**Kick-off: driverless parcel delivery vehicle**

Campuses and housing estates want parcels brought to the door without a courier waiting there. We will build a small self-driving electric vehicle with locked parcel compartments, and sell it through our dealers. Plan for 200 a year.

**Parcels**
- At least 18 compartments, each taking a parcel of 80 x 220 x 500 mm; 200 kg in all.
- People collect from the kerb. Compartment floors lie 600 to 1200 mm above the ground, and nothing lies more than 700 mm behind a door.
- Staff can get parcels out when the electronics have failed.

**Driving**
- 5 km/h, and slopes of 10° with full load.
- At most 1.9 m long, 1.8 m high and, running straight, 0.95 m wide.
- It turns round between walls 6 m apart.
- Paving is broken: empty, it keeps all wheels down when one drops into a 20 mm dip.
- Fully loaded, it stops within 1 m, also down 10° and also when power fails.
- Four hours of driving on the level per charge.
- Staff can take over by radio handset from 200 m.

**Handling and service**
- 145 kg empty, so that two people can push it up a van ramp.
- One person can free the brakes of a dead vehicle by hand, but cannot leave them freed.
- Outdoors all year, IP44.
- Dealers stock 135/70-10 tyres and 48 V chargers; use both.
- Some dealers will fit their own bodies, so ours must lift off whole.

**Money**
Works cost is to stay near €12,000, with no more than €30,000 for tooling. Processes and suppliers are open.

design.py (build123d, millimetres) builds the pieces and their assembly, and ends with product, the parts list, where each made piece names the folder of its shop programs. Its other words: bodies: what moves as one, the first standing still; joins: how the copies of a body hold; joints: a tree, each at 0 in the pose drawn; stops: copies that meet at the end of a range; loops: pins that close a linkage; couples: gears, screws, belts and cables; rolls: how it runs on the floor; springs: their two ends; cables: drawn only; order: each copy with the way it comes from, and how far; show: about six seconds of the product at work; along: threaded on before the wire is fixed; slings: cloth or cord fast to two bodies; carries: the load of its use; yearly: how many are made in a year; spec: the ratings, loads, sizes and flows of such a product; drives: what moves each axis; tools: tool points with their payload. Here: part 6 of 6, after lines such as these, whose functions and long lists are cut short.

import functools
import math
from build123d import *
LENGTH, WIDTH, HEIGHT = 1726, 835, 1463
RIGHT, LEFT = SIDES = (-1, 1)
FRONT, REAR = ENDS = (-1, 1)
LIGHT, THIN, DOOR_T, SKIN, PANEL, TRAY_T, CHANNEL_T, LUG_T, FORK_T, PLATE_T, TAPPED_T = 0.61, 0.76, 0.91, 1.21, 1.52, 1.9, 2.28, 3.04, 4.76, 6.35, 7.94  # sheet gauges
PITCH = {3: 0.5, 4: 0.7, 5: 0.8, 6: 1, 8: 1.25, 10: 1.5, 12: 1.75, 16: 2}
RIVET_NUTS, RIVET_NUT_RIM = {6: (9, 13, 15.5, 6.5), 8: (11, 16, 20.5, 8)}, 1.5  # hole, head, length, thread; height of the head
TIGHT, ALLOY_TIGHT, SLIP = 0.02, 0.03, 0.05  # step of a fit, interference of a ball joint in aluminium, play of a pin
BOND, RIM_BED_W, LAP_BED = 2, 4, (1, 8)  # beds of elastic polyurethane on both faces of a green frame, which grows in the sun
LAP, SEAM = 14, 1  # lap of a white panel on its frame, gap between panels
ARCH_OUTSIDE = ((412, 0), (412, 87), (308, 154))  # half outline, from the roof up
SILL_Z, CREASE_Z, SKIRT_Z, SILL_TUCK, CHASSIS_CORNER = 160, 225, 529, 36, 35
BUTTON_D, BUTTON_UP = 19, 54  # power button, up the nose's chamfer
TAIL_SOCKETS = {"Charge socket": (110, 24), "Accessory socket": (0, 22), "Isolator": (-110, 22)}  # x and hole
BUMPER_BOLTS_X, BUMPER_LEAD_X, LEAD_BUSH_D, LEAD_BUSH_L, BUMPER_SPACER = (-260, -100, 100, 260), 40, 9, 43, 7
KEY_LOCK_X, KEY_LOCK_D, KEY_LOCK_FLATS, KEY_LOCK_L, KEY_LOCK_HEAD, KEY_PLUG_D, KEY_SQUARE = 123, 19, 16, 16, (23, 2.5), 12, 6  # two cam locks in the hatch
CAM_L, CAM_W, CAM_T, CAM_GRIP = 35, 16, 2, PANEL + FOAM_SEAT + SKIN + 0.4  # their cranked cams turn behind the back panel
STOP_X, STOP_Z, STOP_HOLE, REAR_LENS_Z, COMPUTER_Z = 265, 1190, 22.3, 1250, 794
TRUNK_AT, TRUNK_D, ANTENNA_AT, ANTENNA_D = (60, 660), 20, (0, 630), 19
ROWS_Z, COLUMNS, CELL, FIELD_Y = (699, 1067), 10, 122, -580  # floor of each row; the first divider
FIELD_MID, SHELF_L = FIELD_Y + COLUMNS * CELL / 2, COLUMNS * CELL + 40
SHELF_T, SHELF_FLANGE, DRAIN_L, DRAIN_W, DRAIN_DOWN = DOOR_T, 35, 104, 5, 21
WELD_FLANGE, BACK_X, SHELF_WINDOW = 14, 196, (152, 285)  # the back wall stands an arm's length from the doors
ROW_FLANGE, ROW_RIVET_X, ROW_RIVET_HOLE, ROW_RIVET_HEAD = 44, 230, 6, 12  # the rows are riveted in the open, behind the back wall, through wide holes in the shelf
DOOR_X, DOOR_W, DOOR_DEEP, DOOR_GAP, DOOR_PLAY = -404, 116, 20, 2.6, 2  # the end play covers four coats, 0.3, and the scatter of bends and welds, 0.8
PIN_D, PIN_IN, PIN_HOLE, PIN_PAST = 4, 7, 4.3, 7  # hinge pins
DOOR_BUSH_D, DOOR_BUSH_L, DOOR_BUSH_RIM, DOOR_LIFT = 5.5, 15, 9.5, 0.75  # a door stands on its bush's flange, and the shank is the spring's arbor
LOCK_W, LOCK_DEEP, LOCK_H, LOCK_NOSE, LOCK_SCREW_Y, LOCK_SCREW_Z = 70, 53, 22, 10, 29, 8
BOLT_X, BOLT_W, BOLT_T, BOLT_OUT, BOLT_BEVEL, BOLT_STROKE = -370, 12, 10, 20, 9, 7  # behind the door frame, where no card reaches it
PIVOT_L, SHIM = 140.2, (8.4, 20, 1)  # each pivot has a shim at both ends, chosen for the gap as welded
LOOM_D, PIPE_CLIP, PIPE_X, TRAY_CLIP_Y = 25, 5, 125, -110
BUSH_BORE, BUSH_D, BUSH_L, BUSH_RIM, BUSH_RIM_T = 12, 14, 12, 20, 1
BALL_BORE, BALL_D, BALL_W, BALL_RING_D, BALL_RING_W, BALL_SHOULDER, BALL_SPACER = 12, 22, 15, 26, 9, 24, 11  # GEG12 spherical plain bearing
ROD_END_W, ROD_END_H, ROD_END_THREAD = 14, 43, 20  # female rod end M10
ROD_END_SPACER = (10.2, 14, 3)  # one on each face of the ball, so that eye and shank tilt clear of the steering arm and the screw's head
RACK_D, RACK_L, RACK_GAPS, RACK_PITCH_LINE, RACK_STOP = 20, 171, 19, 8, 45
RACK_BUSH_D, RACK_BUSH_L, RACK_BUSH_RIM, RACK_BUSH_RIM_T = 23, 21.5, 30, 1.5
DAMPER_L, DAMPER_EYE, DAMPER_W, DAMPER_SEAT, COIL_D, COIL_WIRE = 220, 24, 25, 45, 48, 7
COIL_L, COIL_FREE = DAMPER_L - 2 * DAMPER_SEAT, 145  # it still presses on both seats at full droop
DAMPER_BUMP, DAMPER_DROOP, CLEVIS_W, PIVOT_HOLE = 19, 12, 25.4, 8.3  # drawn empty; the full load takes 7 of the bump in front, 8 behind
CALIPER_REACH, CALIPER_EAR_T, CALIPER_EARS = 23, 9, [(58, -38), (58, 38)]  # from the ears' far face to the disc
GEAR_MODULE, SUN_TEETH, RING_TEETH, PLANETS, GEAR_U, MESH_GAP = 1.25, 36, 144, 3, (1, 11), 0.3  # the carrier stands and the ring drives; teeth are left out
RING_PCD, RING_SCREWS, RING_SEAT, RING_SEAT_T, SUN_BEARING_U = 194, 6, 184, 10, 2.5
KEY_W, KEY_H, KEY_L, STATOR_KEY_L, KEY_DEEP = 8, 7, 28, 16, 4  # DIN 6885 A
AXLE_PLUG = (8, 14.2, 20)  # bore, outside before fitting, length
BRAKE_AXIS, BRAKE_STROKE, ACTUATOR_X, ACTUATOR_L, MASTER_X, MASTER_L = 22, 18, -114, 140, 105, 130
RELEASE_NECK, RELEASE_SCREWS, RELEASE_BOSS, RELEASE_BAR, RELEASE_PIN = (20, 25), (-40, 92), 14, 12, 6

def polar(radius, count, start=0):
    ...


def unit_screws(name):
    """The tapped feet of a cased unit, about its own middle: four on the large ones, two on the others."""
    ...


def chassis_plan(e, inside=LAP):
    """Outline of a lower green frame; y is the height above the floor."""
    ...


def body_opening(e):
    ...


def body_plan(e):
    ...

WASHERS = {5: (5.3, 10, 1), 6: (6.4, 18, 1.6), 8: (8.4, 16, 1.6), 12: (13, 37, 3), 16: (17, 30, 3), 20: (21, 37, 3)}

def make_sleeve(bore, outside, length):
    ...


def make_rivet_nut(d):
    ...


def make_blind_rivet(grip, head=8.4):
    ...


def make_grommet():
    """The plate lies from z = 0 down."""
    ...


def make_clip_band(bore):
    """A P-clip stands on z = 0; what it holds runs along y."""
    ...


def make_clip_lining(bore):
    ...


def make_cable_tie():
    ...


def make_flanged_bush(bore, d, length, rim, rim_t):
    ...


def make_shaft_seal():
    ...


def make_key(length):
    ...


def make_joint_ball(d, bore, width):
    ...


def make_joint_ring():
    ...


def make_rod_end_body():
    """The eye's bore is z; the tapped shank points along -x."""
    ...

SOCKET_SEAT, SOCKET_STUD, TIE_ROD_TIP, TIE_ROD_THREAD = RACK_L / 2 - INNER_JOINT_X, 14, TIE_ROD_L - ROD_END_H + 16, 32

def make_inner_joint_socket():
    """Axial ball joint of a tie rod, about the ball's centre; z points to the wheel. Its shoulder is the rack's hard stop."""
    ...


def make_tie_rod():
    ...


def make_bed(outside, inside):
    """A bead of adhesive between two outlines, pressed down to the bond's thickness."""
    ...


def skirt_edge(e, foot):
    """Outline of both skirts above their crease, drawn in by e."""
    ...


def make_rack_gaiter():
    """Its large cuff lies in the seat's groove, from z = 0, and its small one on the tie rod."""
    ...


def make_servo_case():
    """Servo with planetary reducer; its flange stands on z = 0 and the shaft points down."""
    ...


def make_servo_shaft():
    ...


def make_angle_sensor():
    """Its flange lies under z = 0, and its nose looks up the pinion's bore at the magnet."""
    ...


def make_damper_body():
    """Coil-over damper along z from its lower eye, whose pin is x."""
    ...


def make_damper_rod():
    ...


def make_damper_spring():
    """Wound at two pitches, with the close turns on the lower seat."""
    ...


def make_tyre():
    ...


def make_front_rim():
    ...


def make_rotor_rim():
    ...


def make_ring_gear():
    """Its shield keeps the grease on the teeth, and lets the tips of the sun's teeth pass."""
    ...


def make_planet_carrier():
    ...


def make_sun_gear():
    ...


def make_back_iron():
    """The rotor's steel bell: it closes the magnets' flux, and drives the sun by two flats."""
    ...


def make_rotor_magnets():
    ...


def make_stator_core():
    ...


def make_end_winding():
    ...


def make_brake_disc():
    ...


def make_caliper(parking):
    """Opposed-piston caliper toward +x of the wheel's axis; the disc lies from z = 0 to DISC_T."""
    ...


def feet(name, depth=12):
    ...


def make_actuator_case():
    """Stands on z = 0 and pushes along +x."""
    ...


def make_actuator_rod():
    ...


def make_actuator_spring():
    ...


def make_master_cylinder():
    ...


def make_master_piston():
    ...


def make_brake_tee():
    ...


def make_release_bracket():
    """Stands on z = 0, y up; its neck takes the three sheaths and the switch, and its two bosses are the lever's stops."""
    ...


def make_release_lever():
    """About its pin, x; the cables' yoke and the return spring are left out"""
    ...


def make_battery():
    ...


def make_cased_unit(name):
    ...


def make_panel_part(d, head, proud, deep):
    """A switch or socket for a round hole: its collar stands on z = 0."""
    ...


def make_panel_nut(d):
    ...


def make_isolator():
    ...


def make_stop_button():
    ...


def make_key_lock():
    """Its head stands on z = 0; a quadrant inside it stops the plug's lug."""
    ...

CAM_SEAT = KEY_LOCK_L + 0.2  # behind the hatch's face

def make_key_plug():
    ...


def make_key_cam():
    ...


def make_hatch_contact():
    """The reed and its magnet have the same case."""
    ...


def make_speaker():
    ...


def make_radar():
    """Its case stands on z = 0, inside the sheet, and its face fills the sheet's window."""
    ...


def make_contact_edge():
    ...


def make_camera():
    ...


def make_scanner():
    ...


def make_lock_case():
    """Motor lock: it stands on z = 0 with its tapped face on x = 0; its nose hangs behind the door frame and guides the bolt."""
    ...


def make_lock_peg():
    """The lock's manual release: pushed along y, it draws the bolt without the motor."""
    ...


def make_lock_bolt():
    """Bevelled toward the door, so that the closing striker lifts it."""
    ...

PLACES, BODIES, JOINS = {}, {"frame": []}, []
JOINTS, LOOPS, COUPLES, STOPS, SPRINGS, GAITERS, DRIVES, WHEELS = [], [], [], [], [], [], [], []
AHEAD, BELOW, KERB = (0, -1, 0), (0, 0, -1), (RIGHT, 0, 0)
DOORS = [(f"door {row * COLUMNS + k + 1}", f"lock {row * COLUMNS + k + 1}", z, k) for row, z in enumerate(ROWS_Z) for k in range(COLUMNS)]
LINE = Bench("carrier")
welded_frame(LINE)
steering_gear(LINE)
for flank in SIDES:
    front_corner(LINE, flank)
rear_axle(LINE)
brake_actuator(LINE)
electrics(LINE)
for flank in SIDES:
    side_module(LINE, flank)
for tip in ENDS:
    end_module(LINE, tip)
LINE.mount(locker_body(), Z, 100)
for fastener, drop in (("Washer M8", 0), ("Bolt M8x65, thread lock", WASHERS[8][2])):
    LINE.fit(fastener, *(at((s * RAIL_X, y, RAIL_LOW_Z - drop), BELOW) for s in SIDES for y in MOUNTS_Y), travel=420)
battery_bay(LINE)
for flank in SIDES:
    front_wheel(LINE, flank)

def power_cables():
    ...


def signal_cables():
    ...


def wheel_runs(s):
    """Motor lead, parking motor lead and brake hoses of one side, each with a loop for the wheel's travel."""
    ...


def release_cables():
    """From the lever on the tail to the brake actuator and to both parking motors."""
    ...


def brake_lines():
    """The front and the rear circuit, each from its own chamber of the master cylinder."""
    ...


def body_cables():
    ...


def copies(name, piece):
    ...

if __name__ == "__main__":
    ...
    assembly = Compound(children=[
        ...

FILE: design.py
        *copies("Rod end spacer", make_sleeve(*ROD_END_SPACER)),  # Rod end spacer
        *copies("Lead bush", make_sleeve(3.2, LEAD_BUSH_D - SLIP, LEAD_BUSH_L)),  # Lead bush
        *copies("Bumper spacer", make_sleeve(6.4, 14, BUMPER_SPACER)),  # Bumper spacer
        *copies("Safety washer", make_sleeve(*WASHERS[12])),  # Safety washer
        *copies("Pivot shim", make_sleeve(*SHIM)),  # Pivot shim
        *copies("Axle plug", make_sleeve(*AXLE_PLUG)),  # Axle plug
        *copies("Grommet", make_grommet()),  # Grommet
        *copies("Loom clip band", make_clip_band(LOOM_D)),  # Loom clip band
        *copies("Loom clip lining", make_clip_lining(LOOM_D)),  # Loom clip lining
        *copies("Pipe clip band", make_clip_band(PIPE_CLIP)),  # Pipe clip band
        *copies("Pipe clip lining", make_clip_lining(PIPE_CLIP)),  # Pipe clip lining
        *copies("Rack gaiter", make_rack_gaiter()),  # Rack gaiter
        *copies("Gaiter tie", make_cable_tie()),  # Gaiter tie
        *copies("Rivet nut M6", make_rivet_nut(6)),  # Rivet nut M6
        *copies("Rivet nut M8", make_rivet_nut(8)),  # Rivet nut M8
        *copies("Blind rivet", make_blind_rivet(2 * SKIN)),  # Blind rivet
        *copies("Row rivet", make_blind_rivet(SHELF_T + LIGHT, ROW_RIVET_HEAD)),  # Row rivet
        *copies("Panel nut M19", make_panel_nut(19)),  # Panel nut M19
        *copies("Panel nut M20", make_panel_nut(20)),  # Panel nut M20
        *copies("Panel nut M22", make_panel_nut(22)),  # Panel nut M22
        *copies("Panel nut M24", make_panel_nut(24)),  # Panel nut M24
        *copies("Key 8x7x28", make_key(KEY_L)),  # Key 8x7x28
        *copies("Key 8x7x16", make_key(STATOR_KEY_L)),  # Key 8x7x16
        *copies("Pivot bush", make_flanged_bush(BUSH_BORE, BUSH_D, BUSH_L, BUSH_RIM, BUSH_RIM_T)),  # Pivot bush
        *copies("Rack bush", make_flanged_bush(RACK_D, RACK_BUSH_D, RACK_BUSH_L, RACK_BUSH_RIM, RACK_BUSH_RIM_T)),  # Rack bush
        *copies("Door bush", make_flanged_bush(PIN_D + 2 * SLIP, DOOR_BUSH_D, DOOR_BUSH_L, DOOR_BUSH_RIM, DOOR_LIFT)),  # Door bush
        *copies("Shaft seal", make_shaft_seal()),  # Shaft seal
        *copies("Ball joint ring", make_joint_ring()),  # Ball joint ring
        *copies("Ball joint ball", make_joint_ball(BALL_D, BALL_BORE, BALL_W)),  # Ball joint ball
        *copies("Rod end", make_rod_end_body()),  # Rod end
        *copies("Rod end ball", make_joint_ball(19.05, 10, ROD_END_W)),  # Rod end ball
        *copies("Inner joint socket", make_inner_joint_socket()),  # Inner joint socket
        *copies("Tie rod", make_tie_rod()),  # Tie rod
        *copies("Steering servo", make_servo_case()),  # Steering servo
        *copies("Servo shaft", make_servo_shaft()),  # Servo shaft
        *copies("Steering angle sensor", make_angle_sensor()),  # Steering angle sensor
        *copies("Damper body", make_damper_body()),  # Damper body
        *copies("Damper rod", make_damper_rod()),  # Damper rod
        *copies("Damper spring", make_damper_spring()),  # Damper spring
        *copies("Front rim", make_front_rim()),  # Front rim
        *copies("Front tyre", make_tyre()),  # Front tyre
        *copies("Rotor rim", make_rotor_rim()),  # Rotor rim
        *copies("Back iron", make_back_iron()),  # Back iron
        *copies("Rotor magnets", make_rotor_magnets()),  # Rotor magnets
        *copies("Rear tyre", make_tyre()),  # Rear tyre
        *copies("Stator core", make_stator_core()),  # Stator core
        *copies("End winding", make_end_winding()),  # End winding
        *copies("Planet carrier", make_planet_carrier()),  # Planet carrier
        *copies("Sun gear", make_sun_gear()),  # Sun gear
        *copies("Ring gear", make_ring_gear()),  # Ring gear
        *copies("Brake disc", make_brake_disc()),  # Brake disc
        *copies("Front caliper", make_caliper(False)),  # Front caliper
        *copies("Rear caliper", make_caliper(True)),  # Rear caliper
        *copies("Brake actuator", make_actuator_case()),  # Brake actuator
        *copies("Actuator rod", make_actuator_rod()),  # Actuator rod
        *copies("Actuator spring", make_actuator_spring()),  # Actuator spring
        *copies("Master cylinder", make_master_cylinder()),  # Master cylinder
        *copies("Master piston", make_master_piston()),  # Master piston
        *copies("Brake tee", make_brake_tee()),  # Brake tee
        *copies("Release bracket", make_release_bracket()),  # Release bracket
        *copies("Release lever", make_release_lever()),  # Release lever
        *copies("Battery", make_battery()),  # Battery
        *copies("Motor driver", make_cased_unit("Motor driver")),  # Motor driver
        *copies("Contactor", make_cased_unit("Contactor")),  # Contactor
        *copies("Fuse holder", make_cased_unit("Fuse holder")),  # Fuse holder
        *copies("Converter", make_cased_unit("Converter")),  # Converter
        *copies("Steering driver", make_cased_unit("Steering driver")),  # Steering driver
        *copies("Modem", make_cased_unit("Modem")),  # Modem
        *copies("Radio receiver", make_cased_unit("Radio receiver")),  # Radio receiver
        *copies("Fuse box", make_cased_unit("Fuse box")),  # Fuse box
        *copies("Brake buffer", make_cased_unit("Brake buffer")),  # Brake buffer
        *copies("Safety relay", make_cased_unit("Safety relay")),  # Safety relay
        *copies("Computer", make_cased_unit("Computer")),  # Computer
        *copies("Power button", make_panel_part(BUTTON_D, BUTTON_D + 3, 2, 32)),  # Power button
        *copies("Charge socket", make_panel_part(TAIL_SOCKETS["Charge socket"][1], 32, 12, 26)),  # Charge socket
        *copies("Accessory socket", make_panel_part(TAIL_SOCKETS["Accessory socket"][1], 30, 10, 30)),  # Accessory socket
        *copies("Isolator", make_isolator()),  # Isolator
        *copies("Trunk connector", make_panel_part(TRUNK_D, 28, 14, 22)),  # Trunk connector
        *copies("Antenna", make_panel_part(ANTENNA_D, 80, 18, 16)),  # Antenna
        *copies("Emergency stop button", make_stop_button()),  # Emergency stop button
        *copies("Speaker", make_speaker()),  # Speaker
        *copies("Contact edge", make_contact_edge()),  # Contact edge
        *copies("Radar", make_radar()),  # Radar
        *copies("Camera", make_camera()),  # Camera
        *copies("Code scanner", make_scanner()),  # Code scanner
        *copies("Lock case", make_lock_case()),  # Lock case
        *copies("Lock bolt", make_lock_bolt()),  # Lock bolt
        *copies("Lock peg", make_lock_peg()),  # Lock peg
        *copies("Key lock", make_key_lock()),  # Key lock
        *copies("Key plug", make_key_plug()),  # Key plug
        *copies("Key cam", make_key_cam()),  # Key cam
        *copies("Hatch contact", make_hatch_contact()),  # Hatch contact
        *copies("Hatch magnet", make_hatch_contact()),  # Hatch magnet

        *copies("Chassis rim bed", make_bed(chassis_plan(0), chassis_plan(RIM_BED_W))),  # Chassis rim bed
        *copies("Skirt bed", make_bed(skirt_edge(LAP_BED[0], CREASE_Z + LAP), skirt_edge(LAP_BED[1], CREASE_Z))),  # Skirt bed
        *copies("Outer rim bed", make_bed(body_plan(0), body_plan(RIM_BED_W))),  # Outer rim bed
        *copies("Inner rim bed", make_bed(body_opening(LAP), body_opening(LAP + RIM_BED_W))),  # Inner rim bed
        *copies("Side bed", make_bed(*map(body_opening, LAP_BED))),  # Side bed
    ])

STEEL, S355, C45, CRMO = "mild steel S235", "structural steel S355", "steel C45", "alloy steel 42CrMo4"
ALLOY, SHEET = "aluminium 6061-T6", "aluminium 5052-H32"
GREEN, BLACK, WHITE, DOOR_GREY, SILVER = "#45a83c paint", "#2a2a2b paint", "#ececee paint", "#c3c3c6 paint", "#b4b6b6 paint"
FRAME_COAT, WHEEL_BLACK = "#1e1e1f paint", "#262627 paint"
BALL_JOINT = "spherical plain bearing GEG12, 12 x 26 x 15, PTFE lined"
ROD_END = "rod end SI10, female M10, PTFE lined"
AXIAL_JOINT = "tie rod with axial ball joint, M10 both ends"
SERVO = "servo motor 48 V 100 W 3000 rpm, at most 20 W lost in its windings at rated torque, with encoder and planetary gearbox 50:1, keyed shaft 14, with shaft seal and sealed plug, IP67"
DAMPER = (f"coil-over damper, {DAMPER_L + DAMPER_DROOP} between eyes extended, stroke {DAMPER_DROOP + DAMPER_BUMP}, with bump and rebound stops; "
          f"dual-rate spring 27 N/mm, {COIL_FREE} mm free, 118 N/mm once its close turns shut, shot-peened SiCr wire, on an adjustable seat")
FRONT_WHEEL = "cast wheel 10 x 4.5 with tubeless tyre 135/70-10, 5 holes on 76"
STATOR = "wound stator 168 x 26 for an outer-rotor brushless hub motor 48 V 500 W, 20 N m, 240 rpm, 36 slots, class H, with Hall encoder and thermistor"
ROTOR = "hub motor rotor 184 x 26, 40 magnets bonded in a steel bell"
GEAR_SET = "planetary gear set 4:1 for a hub motor, 80 N m, 160 N m peak, module 1.25, 36, 54 and 144 teeth, greased, no freewheel"
REAR_WHEEL = "cast hub motor wheel 10 x 4.5, drum 204, with tubeless tyre 135/70-10"
ACTUATOR = ("fail-safe electric linear actuator 12 V 8 A, 800 N, 60 mm/s, stroke 18, with driver, CAN, potentiometer, holding clutch 12 V 4 W and spring 10 N/mm, free length 90; "
            "rod drawn back by a release cable; rod seal and sealed plugs, IP67")
MASTER = "tandem brake master cylinder 14 mm, two circuits, with sealed reservoir and piston wiper, ports M10 x 1"
RELEASE = "brake release hand lever for three Bowden cables, pull 18, spring return, with switch 12 V, IP67"
LOOM_P_CLIP, PIPE_P_CLIP = (f"P-clip {bore} mm, band 12 wide, rubber-lined steel, M5" for bore in (LOOM_D, PIPE_CLIP))
LOCK = "motor lock 12 V 1 A, 60 N, spring return, with door switch, plug, and manual release peg 5 N, 5 mm, IP54"
KEY_LOCK = "cam lock 19 x 16 with disc tumblers and key, quarter turn, sealed, IP65"
ADHESIVE = "elastic polyurethane adhesive, black, from the cartridge"


def bought(what, material, finish, grams, **more):
    return {"bought": what, "material": material, "finish": finish, "grams": grams, **more}


def thread(d, start, end, male=False, pitch=None):
    return {"male": male, "d": d, "pitch": pitch or PITCH[d], "from": list(start), "to": list(end)}


def tapped_feet(d, spots, depth):
    return [thread(d, (x, y, 0), (x, y, depth)) for x, y, *_ in spots]


def panel_thread(d, length=14):
    return [thread(d, (0, 0, 0), (0, 0, -length), male=True, pitch=1)]


def rivet_nut_thread(d):
    length, tapped_length = RIVET_NUTS[d][2:]
    return [thread(d, (0, 0, RIVET_NUT_RIM - length + tapped_length), (0, 0, RIVET_NUT_RIM - length))]

MADE = {
    "Frame rail": (STEEL, FRAME_COAT),
    "Rail tie": (STEEL, FRAME_COAT),
    "End cross tube": (STEEL, FRAME_COAT),
    "End strut": (STEEL, FRAME_COAT),
    "Bumper beam": (STEEL, FRAME_COAT),
    "End tab": (STEEL, FRAME_COAT),
    "Rail sleeve": (STEEL, FRAME_COAT),
    "Beam sleeve": (STEEL, FRAME_COAT),
    "Bay post": (STEEL, FRAME_COAT),
    "Low cross tube": (STEEL, FRAME_COAT),
    "Bulkhead": (STEEL, FRAME_COAT),
    "Spine": (STEEL, FRAME_COAT),
    "Brake channel": (STEEL, FRAME_COAT),
    "Damper fork": (STEEL, FRAME_COAT),
    "Swing fork": (STEEL, FRAME_COAT),
    "Rack housing": (ALLOY, "aluminium"),
    "Rack": (C45, "bright steel"),
    "Pinion": (C45, "bright steel"),
    "Wishbone": (ALLOY, "aluminium"),
    "Pivot pin": (C45, "nickel"),
    "Upright": (ALLOY, "aluminium"),
    "Spindle": (CRMO, "blackened steel"),
    "Steering arm": (S355, "zinc steel"),
    "Front hub": (ALLOY, "aluminium"),
    "Hub spacer": (STEEL, "blackened steel"),
    "Ball spacer": (C45, "blackened steel"),
    "Swing beam": (STEEL, FRAME_COAT),
    "Swing arm": (STEEL, FRAME_COAT),
    "Swing eye": (STEEL, FRAME_COAT),
    "Axle sleeve": (STEEL, FRAME_COAT),
    "Caliper plate": (STEEL, FRAME_COAT),
    "Damper lug": (STEEL, FRAME_COAT),
    "Swing sleeve": (C45, "nickel"),
    "Motor shaft": (CRMO, "blackened steel"),
    "Inner cover": (ALLOY, WHEEL_BLACK),
    "Outer cover": (ALLOY, WHEEL_BLACK),
    "Seal sleeve": (C45, "nickel"),
    "Control tray": (SHEET, "aluminium"),
    "Power tray": (SHEET, "aluminium"),
    "Belly tray": (SHEET, "aluminium"),
    "Control case": ("ASA", "black plastic"),
    "Front cable seal": ("rubber EPDM", "black rubber"),
    "Rear cable seal": ("rubber EPDM", "black rubber"),
    "Control lid": (SHEET, "aluminium"),
    "Control board": ("FR4", "green plastic"),
    "Lock board": ("FR4", "green plastic"),
    "Lamp board": ("FR4", "white plastic"),
    "Nose": (SHEET, BLACK),
    "Tail": (SHEET, BLACK),
    "Speaker grille": ("ASA", "#1b1b1c plastic"),
    "Nose stripe": (SHEET, SILVER),
    "Nose fascia": (SHEET, GREEN),
    "Bumper rail": ("aluminium 6063-T6", "#1b1b1c paint"),
    "Chassis cheek": (SHEET, GREEN),
    "Chassis frame trim": ("ABS", GREEN),
    "Skirt A": (SHEET, WHITE),
    "Skirt B": (SHEET, WHITE),
    "Arch liner": (SHEET, WHITE),
    "Shelf": (SHEET, WHITE),
    "Bearer": (SHEET, WHITE),
    "Floor": (SHEET, BLACK),
    "Edge angle": (SHEET, BLACK),
    "Lower divider": (SHEET, WHITE),
    "Upper divider": (SHEET, WHITE),
    "Lock rail": (SHEET, WHITE),
    "Locker top": (SHEET, WHITE),
    "Door jamb": (SHEET, WHITE),
    "Body pad": ("rubber EPDM", "black rubber"),
    "Door": (SHEET, DOOR_GREY),
    "Kick strip": (SHEET, DOOR_GREY),
    "Door spring": ("stainless spring steel 301", "stainless steel"),
    "Hinge pin": ("stainless steel 304", "stainless steel"),
    "Body cheek": (SHEET, GREEN),
    "Body frame trim": ("ABS", GREEN),
    "Face panel": (SHEET, BLACK),
    "Back panel": (SHEET, BLACK),
    "Hatch": (SHEET, BLACK),
    "Roof": (SHEET, BLACK),
    "Lamp ring": ("acrylic", "#f4f4f2 plastic"),
    "Camera pod": ("ASA", "#222223 plastic"),
    "Door surround": (SHEET, WHITE),
    "Scanner pillar": (SHEET, WHITE),
    "Blind side": (SHEET, WHITE),
    "Arch face": (SHEET, SILVER),
    "Arch soffit": (SHEET, SILVER),
    "Arch top": (SHEET, SILVER),
    "Knee brace": (STEEL, FRAME_COAT),
    "Bay brace": (STEEL, FRAME_COAT),
    "Bulkhead web": (STEEL, FRAME_COAT),
    "Lid gasket": ("foam", "black rubber"),
    "Hatch gasket": ("foam", "black rubber"),
    "Body foot": (SHEET, WHITE),
    "Door rib": (SHEET, DOOR_GREY),
    "Stop pin": ("stainless steel 304", "stainless steel"),
    "Gaiter seat": (ALLOY, "aluminium"),
    "Fuse door": (SHEET, BLACK),
    "Lamp carrier": (SHEET, BLACK),
    "Gutter": (SHEET, WHITE),
    "Lower door frame": (SHEET, WHITE),
    "Upper door frame": (SHEET, WHITE),
    "Lower back wall": (SHEET, WHITE),
    "Upper back wall": (SHEET, WHITE),
    "Door gasket": ("foam", "grey rubber"),
    "Striker": (SHEET, DOOR_GREY),
    "Clamp bush": (C45, "nickel"),
    "Cross web": (SHEET, WHITE),
    "Release strip": (SHEET, "aluminium"),
}
BOUGHT = {
    "Screw M4x20, thread lock": {"bought": "ISO4762 M4x20", "finish": "zinc steel"},
    "Screw M5x16, thread lock": {"bought": "ISO4762 M5x16", "finish": "zinc steel"},
    "Screw M5x90, thread lock": {"bought": "ISO4762 M5x90", "finish": "zinc steel"},
    "Screw M6x12, thread lock": {"bought": "ISO4762 M6x12", "finish": "zinc steel"},
    "Screw M8x20, thread lock": {"bought": "ISO4762 M8x20", "finish": "zinc steel"},
    "Screw M8x25, thread lock": {"bought": "ISO4762 M8x25", "finish": "zinc steel"},
    "Screw M8x35, thread lock": {"bought": "ISO4762 M8x35", "finish": "zinc steel"},
    "Screw M10x40": {"bought": "ISO4762 M10x40", "finish": "zinc steel"},
    "Screw M12x50, thread lock": {"bought": "ISO4762 M12x50", "finish": "zinc steel"},
    "Screw M12x65, thread lock": {"bought": "ISO4762 M12x65", "finish": "zinc steel"},
    "Button screw M3x6, thread lock": {"bought": "ISO7380 M3x6", "finish": "stainless steel"},
    "Button screw M4x10, thread lock": {"bought": "ISO7380 M4x10", "finish": "stainless steel"},
    "Button screw M6x10, thread lock": {"bought": "ISO7380 M6x10", "finish": "stainless steel"},
    "Button screw M6x16, thread lock": {"bought": "ISO7380 M6x16", "finish": "stainless steel"},
    "Button screw M6x20, thread lock": {"bought": "ISO7380 M6x20", "finish": "stainless steel"},
    "Button screw M6x50, thread lock": {"bought": "ISO7380 M6x50", "finish": "stainless steel"},
    "Bolt M8x45": {"bought": "ISO4017 M8x45"},
    "Bolt M8x60": bought("hex bolt with plain shank ISO 4014 M8 x 60, class 8.8", "steel, class 8.8", "zinc steel", 29, threads=[thread(8, (0, 0, -38), (0, 0, -60), male=True)]),
    "Bolt M8x65": {"bought": "ISO4017 M8x65"},
    "Bolt M8x65, thread lock": {"bought": "ISO4017 M8x65"},
    "Flange bolt M6x20": bought("hex flange bolt M6 x 20, class 8.8, zinc plated, DIN 6921", "steel, class 8.8", "zinc steel", 8.9, threads=[thread(6, (0, 0, -2), (0, 0, -20), male=True)]),
    "Tapping screw 2.9x9.5": {"bought": "TAPPING 2.9x9.5"},
    "Tapping screw 4.8x13": {"bought": "TAPPING 4.8x13"},
    "Set screw M5x6, thread lock": {"bought": "ISO4026 M5x6"},
    "Lock nut M3": {"bought": "ISO10511 M3"},
    "Lock nut M4": {"bought": "ISO10511 M4"},
    "Lock nut M5": {"bought": "ISO7040 M5"},
    "Lock nut M8": {"bought": "ISO7040 M8"},
    "Lock nut M10": {"bought": "ISO7040 M10"},
    "Lock nut M16": {"bought": "ISO7040 M16"},
    "Jam nut M10": {"bought": "ISO4035 M10"},
    "Lock nut M20": {"bought": "ISO10511 M20x1.5"},
    "Washer M16": {"bought": "ISO7089 M16"},
    "Washer M20": {"bought": "ISO7089 M20"},
    "Washer M5": {"bought": "ISO7089 M5"},
    "Washer M8": {"bought": "ISO7089 M8"},
    "Large washer M6": bought("large washer ISO 7093 M6, 6.4 x 18 x 1.6", "mild steel", "zinc steel", 2.8),
    "Clinch nut M6": {"bought": "CLINCH M6"},
    "Knurled nut M3": {"bought": "DIN466 M3"},
    "E-clip 3.2": {"bought": "DIN6799 3.2", "finish": "stainless steel"},
    "Standoff M3x8": {"bought": "STANDOFF M3x8"},
    "Stud M3x10": {"bought": "STUD M3x10"},
    "Stud M5x12": {"bought": "STUD M5x12"},
    "Dowel 4x14": {"bought": "ISO2338 4x14"},
    "Dowel 10x24": {"bought": "ISO2338 10x24"},
    "Sensor magnet": bought("encoder magnet 6 x 3, N35H, diametrically magnetised", "neodymium magnet", "nickel", 0.6),
    "Cover O-ring": {"bought": "ORING 200x2"},
    "Bearing 6204 inner ring": {"bought": "BEARING 6204"},
    "Bearing 6204 outer ring": {"bought": "BEARING 6204"},
    "Bearing 6205 inner ring": {"bought": "BEARING 6205"},
    "Bearing 6205 outer ring": {"bought": "BEARING 6205"},
    "Bearing 6805 inner ring": {"bought": "BEARING 6805"},
    "Bearing 6805 outer ring": {"bought": "BEARING 6805"},
    "Axle washer": bought("small washer ISO 7092 M16, 17 x 28 x 2.5", "mild steel", "zinc steel", 7.6),
    "Rod end spacer": bought("spacer ring 10.2 x 14 x 3, steel", "mild steel", "zinc steel", 1.7),
    "Lead bush": bought("cable grommet sleeve 3.2 x 9 x 43, EPDM", "rubber", "black rubber", 2.8),
    "Bumper spacer": bought("aluminium spacer 6.4 x 14 x 7", "aluminium", "aluminium", 2.3),
    "Safety washer": bought("large washer ISO 7093 M12, 13 x 37 x 3", "mild steel", "zinc steel", 22.2),
    "Pivot shim": bought("shim washer 8.4 x 20 x 1, from a set of 0.2 to 2, stainless", "stainless steel", "stainless steel", 2),
    "Axle plug": bought("cable sealing plug for a bore of 13, cable 8, EPDM", "rubber", "black rubber", 2.8),
    "Grommet": bought("rubber grommet for a 20 mm hole, 20 x 15, 3 mm panel", "rubber", "black rubber", 2.2, flexible=True),
    "Loom clip band": bought(LOOM_P_CLIP, "zinc steel", "zinc steel", 8.9, flexible=True),
    "Loom clip lining": bought(LOOM_P_CLIP, "rubber", "black rubber", 2.6, flexible=True),
    "Pipe clip band": bought(PIPE_P_CLIP, "zinc steel", "zinc steel", 4.2, flexible=True),
    "Pipe clip lining": bought(PIPE_P_CLIP, "rubber", "black rubber", 0.6, flexible=True),
    "Rack gaiter": bought("steering rack gaiter 44 x 130, cuff 10, stroke 90, CR", "rubber", "black rubber", 30),
    "Gaiter tie": bought("cable tie 4.8 x 200, nylon, 220 N", "PA6", "black plastic", 1.2, flexible=True),
    "Rivet nut M6": bought("blind rivet nut M6, flat head, sheet 0.5-3, steel", "zinc steel", "zinc steel", 4.3, threads=rivet_nut_thread(6)),
    "Rivet nut M8": bought("blind rivet nut M8, flat head, sheet 3-5.5, steel", "zinc steel", "zinc steel", 7.3, threads=rivet_nut_thread(8)),
    "Blind rivet": bought("blind rivet 4 x 6, dome, aluminium, grip 1 to 3", "aluminium AlMg3.5", "aluminium", 0.6, set=True),
    "Row rivet": bought("blind rivet 4 x 6, large flange 12, aluminium, grip 1 to 3", "aluminium AlMg3.5", "aluminium", 0.8, set=True),
    "Panel nut M19": bought("panel nut M19 x 1", "brass", "nickel", 6.6, threads=[thread(19, (0, 0, 0), (0, 0, 4), pitch=1)]),
    "Panel nut M20": bought("panel nut M20 x 1", "brass", "nickel", 7.0, threads=[thread(20, (0, 0, 0), (0, 0, 4), pitch=1)]),
    "Panel nut M22": bought("panel nut M22 x 1", "brass", "nickel", 7.7, threads=[thread(22, (0, 0, 0), (0, 0, 4), pitch=1)]),
    "Panel nut M24": bought("panel nut M24 x 1", "brass", "nickel", 8.4, threads=[thread(24, (0, 0, 0), (0, 0, 4), pitch=1)]),
    "Key 8x7x28": bought("parallel key DIN6885 A 8 x 7 x 28, steel C45", "steel C45", "bright steel", 11.5),
    "Key 8x7x16": bought("parallel key DIN6885 A 8 x 7 x 16, steel C45", "steel C45", "bright steel", 6.3),
    "Pivot bush": bought("flanged composite bush 12 x 14 x 12, flange 20", "mild steel strip with sintered bronze and PTFE lining", "tin-plated steel", 4.9),
    "Rack bush": bought("flanged composite bush 20 x 23 x 21.5, flange 30", "mild steel strip with sintered bronze and PTFE lining", "tin-plated steel", 21),
    "Door bush": bought("flanged plain bush 4 x 5.5 x 15, flange 9.5, plastic", "acetal (POM)", "grey plastic", 0.3),
    "Shaft seal": bought("rotary shaft seal 30 x 47 x 7, type AS, nbr", "rubber", "black rubber", 15.8),
    "Ball joint ring": bought(BALL_JOINT, "bearing steel", "bright steel", 12),
    "Ball joint ball": bought(BALL_JOINT, "bearing steel", "chrome", 24),
    "Rod end": bought(ROD_END, "zinc steel", "zinc steel", 55, threads=[thread(10, (-ROD_END_H, 0, 0), (ROD_END_THREAD - ROD_END_H, 0, 0))]),
    "Rod end ball": bought(ROD_END, "bearing steel", "chrome", 17),
    "Inner joint socket": bought(AXIAL_JOINT, "steel", "blackened steel", 60, threads=[thread(10, (0, 0, SOCKET_SEAT), (0, 0, SOCKET_SEAT - SOCKET_STUD), male=True)]),
    "Tie rod": bought(AXIAL_JOINT, "steel", "blackened steel", 85, threads=[thread(10, (0, 0, TIE_ROD_TIP - TIE_ROD_THREAD), (0, 0, TIE_ROD_TIP), male=True)]),
    "Steering servo": bought(SERVO, "aluminium", "dark grey paint", 1500),
    "Servo shaft": bought(SERVO, "steel", "bright steel", 90),
    "Steering angle sensor": bought("absolute magnetic encoder 5 V, 12 bit, flange type, IP67", "PA6-GF30", "black plastic", 35),
    "Damper body": bought(DAMPER, "steel", "black paint", 330),
    "Damper rod": bought(DAMPER, "steel", "chrome", 220),
    "Damper spring": bought(DAMPER, "spring steel", "red paint", 575),
    "Front rim": bought(FRONT_WHEEL, "aluminium A356", "#8a8a8a paint", 2300),
    "Front tyre": bought(FRONT_WHEEL, "rubber", "#232324 rubber", 3200),
    "Rotor rim": bought(REAR_WHEEL, "aluminium A356", "#262627 paint", 2960, threads=[thread(4, (x, y, GEAR_U[0]), (x, y, GEAR_U[0] - RING_SEAT_T)) for x, y in polar(RING_PCD / 2, RING_SCREWS)]),
    "Back iron": bought(ROTOR, "mild steel", "blackened steel", 990),
    "Rotor magnets": bought(ROTOR, "neodymium magnet", "nickel", 315),
    "Rear tyre": bought(REAR_WHEEL, "rubber", "#232324 rubber", 3200),
    "Stator core": bought(STATOR, "electrical steel", "dark grey paint", 2150),
    "End winding": bought(STATOR, "copper", "copper", 290),
    "Planet carrier": bought(GEAR_SET, "steel", "bright steel", 900),
    "Sun gear": bought(GEAR_SET, "steel", "bright steel", 70),
    "Ring gear": bought(GEAR_SET, "steel", "bright steel", 660),
    "Brake disc": bought("brake disc 160 x 4, 5 holes on 70", "stainless steel 420", "stainless steel", 510),
    "Front caliper": bought("hydraulic brake caliper with pads, for a 160 x 4 disc", "aluminium", "black paint", 480, threads=[thread(8, (x, y, -CALIPER_REACH), (x, y, CALIPER_EAR_T - CALIPER_REACH)) for x, y in CALIPER_EARS]),
    "Rear caliper": bought("hydraulic brake caliper with pads and self-locking parking motor 12 V 3 A, 4 kN, IP67, with emergency release by cable, 100 N, for a 160 x 4 disc", "aluminium", "black paint", 740),
    "Brake actuator": bought(ACTUATOR, "aluminium", "aluminium", 1050, threads=tapped_feet(6, *feet("Brake actuator"))),
    "Actuator rod": bought(ACTUATOR, "stainless steel", "stainless steel", 140),
    "Actuator spring": bought(ACTUATOR, "spring steel", "zinc steel", 67),
    "Master cylinder": bought(MASTER, "aluminium", "black paint", 420, threads=tapped_feet(6, *feet("Master cylinder"))),
    "Master piston": bought(MASTER, "aluminium", "aluminium", 30),
    "Brake tee": bought("brake line tee M10 x 1 with pressure sensor 5 V, 100 bar", "brass", "brass", 150, threads=tapped_feet(6, [(0, 0)], 12)),
    "Release bracket": bought(RELEASE, "aluminium", "black paint", 120, threads=tapped_feet(6, [(0, y) for y in RELEASE_SCREWS], RELEASE_BOSS)),
    "Release lever": bought(RELEASE, "aluminium", "red paint", 135),
    "Battery": bought("LiFePO4 battery pack 48 V 20 Ah with BMS and thermistor, 60 A, charge port fused at 20 A, keyed plugs, IP65", "steel", "dark blue paint", 10000),
    "Motor driver": bought("brushless motor driver 48 V, 15 A, 30 A peak, CAN, IP65", "aluminium", "aluminium", 700, threads=tapped_feet(4, unit_screws("Motor driver"), 10)),
    "Contactor": bought("DC contactor 48 V 100 A with precharge and bus bars, coil 12 V, sealed", "PA6-GF30", "black plastic", 330, threads=tapped_feet(4, unit_screws("Contactor"), 10)),
    "Fuse holder": bought("sealed fuse holder with fuse 58 V 60 A, IP67", "PA6-GF30", "black plastic", 80, threads=tapped_feet(4, unit_screws("Fuse holder"), 10)),
    "Converter": bought("DC-DC converter 48 V to 12 V 30 A, fused, with enable input, IP67", "aluminium", "aluminium", 480, threads=tapped_feet(4, unit_screws("Converter"), 10)),
    "Steering driver": bought("servo driver 48 V, 8 A peak, CAN, with relay that shorts the motor when the supply drops, IP65", "aluminium", "aluminium", 240, threads=tapped_feet(4, unit_screws("Steering driver"), 10)),
    "Modem": bought("4G/5G modem with RTK GNSS, three antenna sockets, Ethernet and serial port, 12 V 6 W, IP67", "aluminium", "dark grey paint", 200, threads=tapped_feet(4, unit_screws("Modem"), 10)),
    "Radio receiver": bought("remote control receiver 2.4 GHz, 200 m, S.BUS, with antenna socket, 5 V, potted, IP67", "PA6", "black plastic", 45, threads=tapped_feet(4, unit_screws("Radio receiver"), 10)),
    "Fuse box": bought("sealed fuse box 58 V with fuses 30, 30, 10 and 10 A, IP67", "PA6-GF30", "black plastic", 130, threads=tapped_feet(4, unit_screws("Fuse box"), 10)),
    "Brake buffer": bought("supercapacitor buffer 12 V 25 A, 400 J, three outputs with self-resetting fuses of 10, 10 and 3 A, IP65", "aluminium", "dark grey paint", 250, threads=tapped_feet(4, unit_screws("Brake buffer"), 10)),
    "Safety relay": bought("safety relay 12 V, two channels, two outputs, with inputs for contact edges, radars and a watchdog, IP67", "PA6", "yellow plastic", 240, threads=tapped_feet(4, unit_screws("Safety relay"), 10)),
    "Computer": bought("fanless navigation computer 12 V 15 W with GPU, IMU, CAN and three Ethernet ports, IP54", "aluminium", "dark grey paint", 650, threads=tapped_feet(4, unit_screws("Computer"), 10)),
    "Power button": bought("latching push button 19 mm, two poles, 60 V 1 A, IP67", "stainless steel", "stainless steel", 22, threads=panel_thread(BUTTON_D)),
    "Charge socket": bought("charge socket 58 V 20 A, keyed, with cap, IP67", "PA6", "black plastic", 28, threads=panel_thread(TAIL_SOCKETS["Charge socket"][1])),
    "Accessory socket": bought("accessory socket 12 V with 5 A fuse and cap, IP67", "PA6", "black plastic", 24, threads=panel_thread(TAIL_SOCKETS["Accessory socket"][1])),
    "Isolator": bought("battery isolator switch 60 V 100 A, IP65", "PA6", "red plastic", 90, threads=panel_thread(TAIL_SOCKETS["Isolator"][1])),
    "Trunk connector": bought("circular bulkhead connector 20 mm, 12 poles and one coaxial, keyed, 10 A, IP67", "PA6", "black plastic", 26, threads=panel_thread(TRUNK_D)),
    "Antenna": bought("puck antenna with four coaxial leads: 4G/5G twice, active GNSS and 2.4 GHz, IP67", "ASA", "black plastic", 130, threads=panel_thread(ANTENNA_D)),
    "Emergency stop button": bought("emergency stop button 22 mm, 40 mm head, twist release, 2 NC", "PA6", "red plastic", 65, threads=panel_thread(int(STOP_HOLE), 13)),
    "Speaker": bought("weatherproof loudspeaker 78 mm, 8 ohm 5 W", "steel", "black paint", 130),
    "Contact edge": bought("safety contact edge, EPDM, with 8k2 end resistor, 12 V", "rubber", "#1b1b1c rubber", 380),
    "Radar": bought("safety radar 77 GHz, 150 degrees, 0.1 to 15 m, two stop outputs and CAN, 12 V 3 W, IP67", "PBT-GF30", "black plastic", 80),
    "Camera": bought("wide-angle network camera 12 V 2 W, 18 mm barrel, IP67", "aluminium", "black paint", 30),
    "Code scanner": bought("pickup code reader module 5 V 1 W with window, IP54", "ABS", "#151516 plastic", 85),
    "Lock case": bought(LOCK, "steel", "zinc steel", 100, threads=[thread(4, (0, end * LOCK_SCREW_Y, LOCK_SCREW_Z), (11, end * LOCK_SCREW_Y, LOCK_SCREW_Z)) for end in ENDS]),
    "Lock bolt": bought(LOCK, "steel", "zinc steel", 27),
    "Lock peg": bought(LOCK, "steel", "zinc steel", 2),
    "Key lock": bought(KEY_LOCK, "zinc", "chrome", 19, threads=panel_thread(KEY_LOCK_D, KEY_LOCK_L)),
    "Key plug": bought(KEY_LOCK, "zinc", "chrome", 13, threads=[thread(4, (0, 0, 0.2 - CAM_SEAT - CAM_T), (0, 0, 12 - CAM_SEAT - CAM_T))]),
    "Key cam": bought("cranked cam for a cam lock, 35 x 16 x 2, offset 11.5, steel", "mild steel", "zinc steel", 12),
    "Hatch contact": bought("reed door contact 29 x 14 x 7, 30 V 0.1 A, self-adhesive, IP67", "ABS", "white plastic", 5),
    "Hatch magnet": bought("cased magnet 29 x 14 x 7 for a reed door contact, self-adhesive", "ABS", "white plastic", 8),
    "Chassis rim bed": bought(f"{ADHESIVE}, bead 4 x 2, 4.7 m", "polyurethane rubber", "black rubber", 45),
    "Skirt bed": bought(f"{ADHESIVE}, bead 7 x 2, 2.1 m", "polyurethane rubber", "black rubber", 35),
    "Outer rim bed": bought(f"{ADHESIVE}, bead 4 x 2, 4.8 m", "polyurethane rubber", "black rubber", 46),
    "Inner rim bed": bought(f"{ADHESIVE}, bead 4 x 2, 4.4 m", "polyurethane rubber", "black rubber", 42),
    "Side bed": bought(f"{ADHESIVE}, bead 7 x 2, 4.4 m", "polyurethane rubber", "black rubber", 75),
}

PAYLOAD = 200
SHOWN_DOORS = DOORS[2], DOORS[15]

product = {
    "name": "Autonomous express delivery vehicle",
    "yearly": 200,
    "pieces": {**{name: {"folder": name.lower().replace(" ", "_"), "material": material, "finish": finish} for name, (material, finish) in MADE.items()}, **BOUGHT},
    "bodies": BODIES,
    "joins": JOINS,
    "joints": JOINTS,
    "loops": LOOPS,
    "couples": COUPLES,
    "stops": STOPS,
    "springs": SPRINGS,
    "slings": GAITERS,
    "drives": DRIVES,
    "tools": [{"on": "Shelf-1", "at": [(DOOR_X + BACK_X) / 2, FIELD_MID, ROWS_Z[0]], "payload_kg": PAYLOAD}],  # the load is spread over both shelves
    "rolls": {"along": list(AHEAD), "wheels": WHEELS},
    "carries": [{"on": [f"Shelf-{row}"], "newtons": round(PAYLOAD * 9.81 / 2)} for row in (1, 2)],
    # 48 V, 60 A: battery > fuse > isolator > contactor > fuse box, on 10 mm2. From the box, on 2 x 4 mm2 and 30 A: each motor driver
    #   (15 A, 30 A peak), whose lead of 3 x 2.5 mm2 with the Hall and thermistor cores runs through the hollow axle to its stator; on
    #   2 x 1.5 mm2 and 10 A: the steering driver (8 A peak), which feeds the servo and reads its encoder and the angle sensor under the
    #   pinion, and, from ahead of the contactor, the converter. The charge socket goes to the battery's own fused port.
    # 12 V, 30 A: the power button switches the converter on, and tells the control board. The converter supplies the accessory socket (5 A)
    #   and the brake buffer, whose fused outputs feed the brake actuator (8 A, own driver), the safety relay (3 A) and the control board (10 A).
    #   That board drives both parking motors (3 A each) and the speaker, and through the trunk connector feeds the modem (1 A fuse) and, on a 5 A fuse,
    #   the computer with both cameras, and the lock board (one lock of 1 A at a time, two lamp rings, the hatch's contact).
    # 5 V, 1 A: made on the control board for the radio receiver and both pressure sensors, and on the lock board for the code scanner.
    # CAN: computer, control board, steering driver, brake actuator, both motor drivers, both radars, battery, lock board.
    # Ethernet: from the computer, which finds the way by cameras, radars, IMU, wheels and GNSS, to both cameras and the modem.
    # Antennas: three coaxial leads (4G/5G twice, GNSS) run from the roof to the modem, and the fourth (2.4 GHz) through the trunk connector to the radio
    #   receiver, whose S.BUS the control board inverts. The trunk's 12 poles: body supply and CAN 4, stop buttons 4, the modem's supply and serial port 4.
    # Stop circuit: both stop buttons in series, both contact edges, both radars and the control board's heartbeat go to the safety relay, which
    #   feeds the radars, the contactor's coil and the brake actuator's clutch. When it drops, or loses its own supply, the drives lose power and
    #   the spring applies the brakes, with no processor, while the steering driver shorts its servo. Laden, that stops it in 0.5 m, or 0.7 m down 10 degrees; the radars' field is 1.2 m long.
    #   The brake release's switch opens the same relay; its three Bowden cables need no power.
    "cables": power_cables() + signal_cables() + wheel_runs(RIGHT) + wheel_runs(LEFT) + brake_lines() + release_cables() + body_cables(),
    "order": LINE.steps,
    "show": [
        {"move": {"roll": 700}, "seconds": 1.5},
        {"move": {"steering": 130, "roll": 1000}, "seconds": 0.8},
        {"move": {"steering": -130, "roll": 1300}, "seconds": 1},
        {"move": {"steering": 0, "brake": BRAKE_STROKE}, "seconds": 0.6},
        {"move": {lock: BOLT_STROKE for _, lock, *_ in SHOWN_DOORS}, "light": True, "seconds": 0.3},
        {"move": {door: 90 for door, *_ in SHOWN_DOORS}, "seconds": 1},
        {"move": {door: 0 for door, *_ in SHOWN_DOORS}, "seconds": 0.8},
        {"move": {"brake": 0, **{lock: 0 for _, lock, *_ in SHOWN_DOORS}}, "seconds": 0.3},
    ],
    "spec": {"size": [WIDTH, LENGTH, HEIGHT + ARCH_OUTSIDE[-1][1]], "grams": 145000, "volts": 48, "watts": 1800, "ip": 44},
}
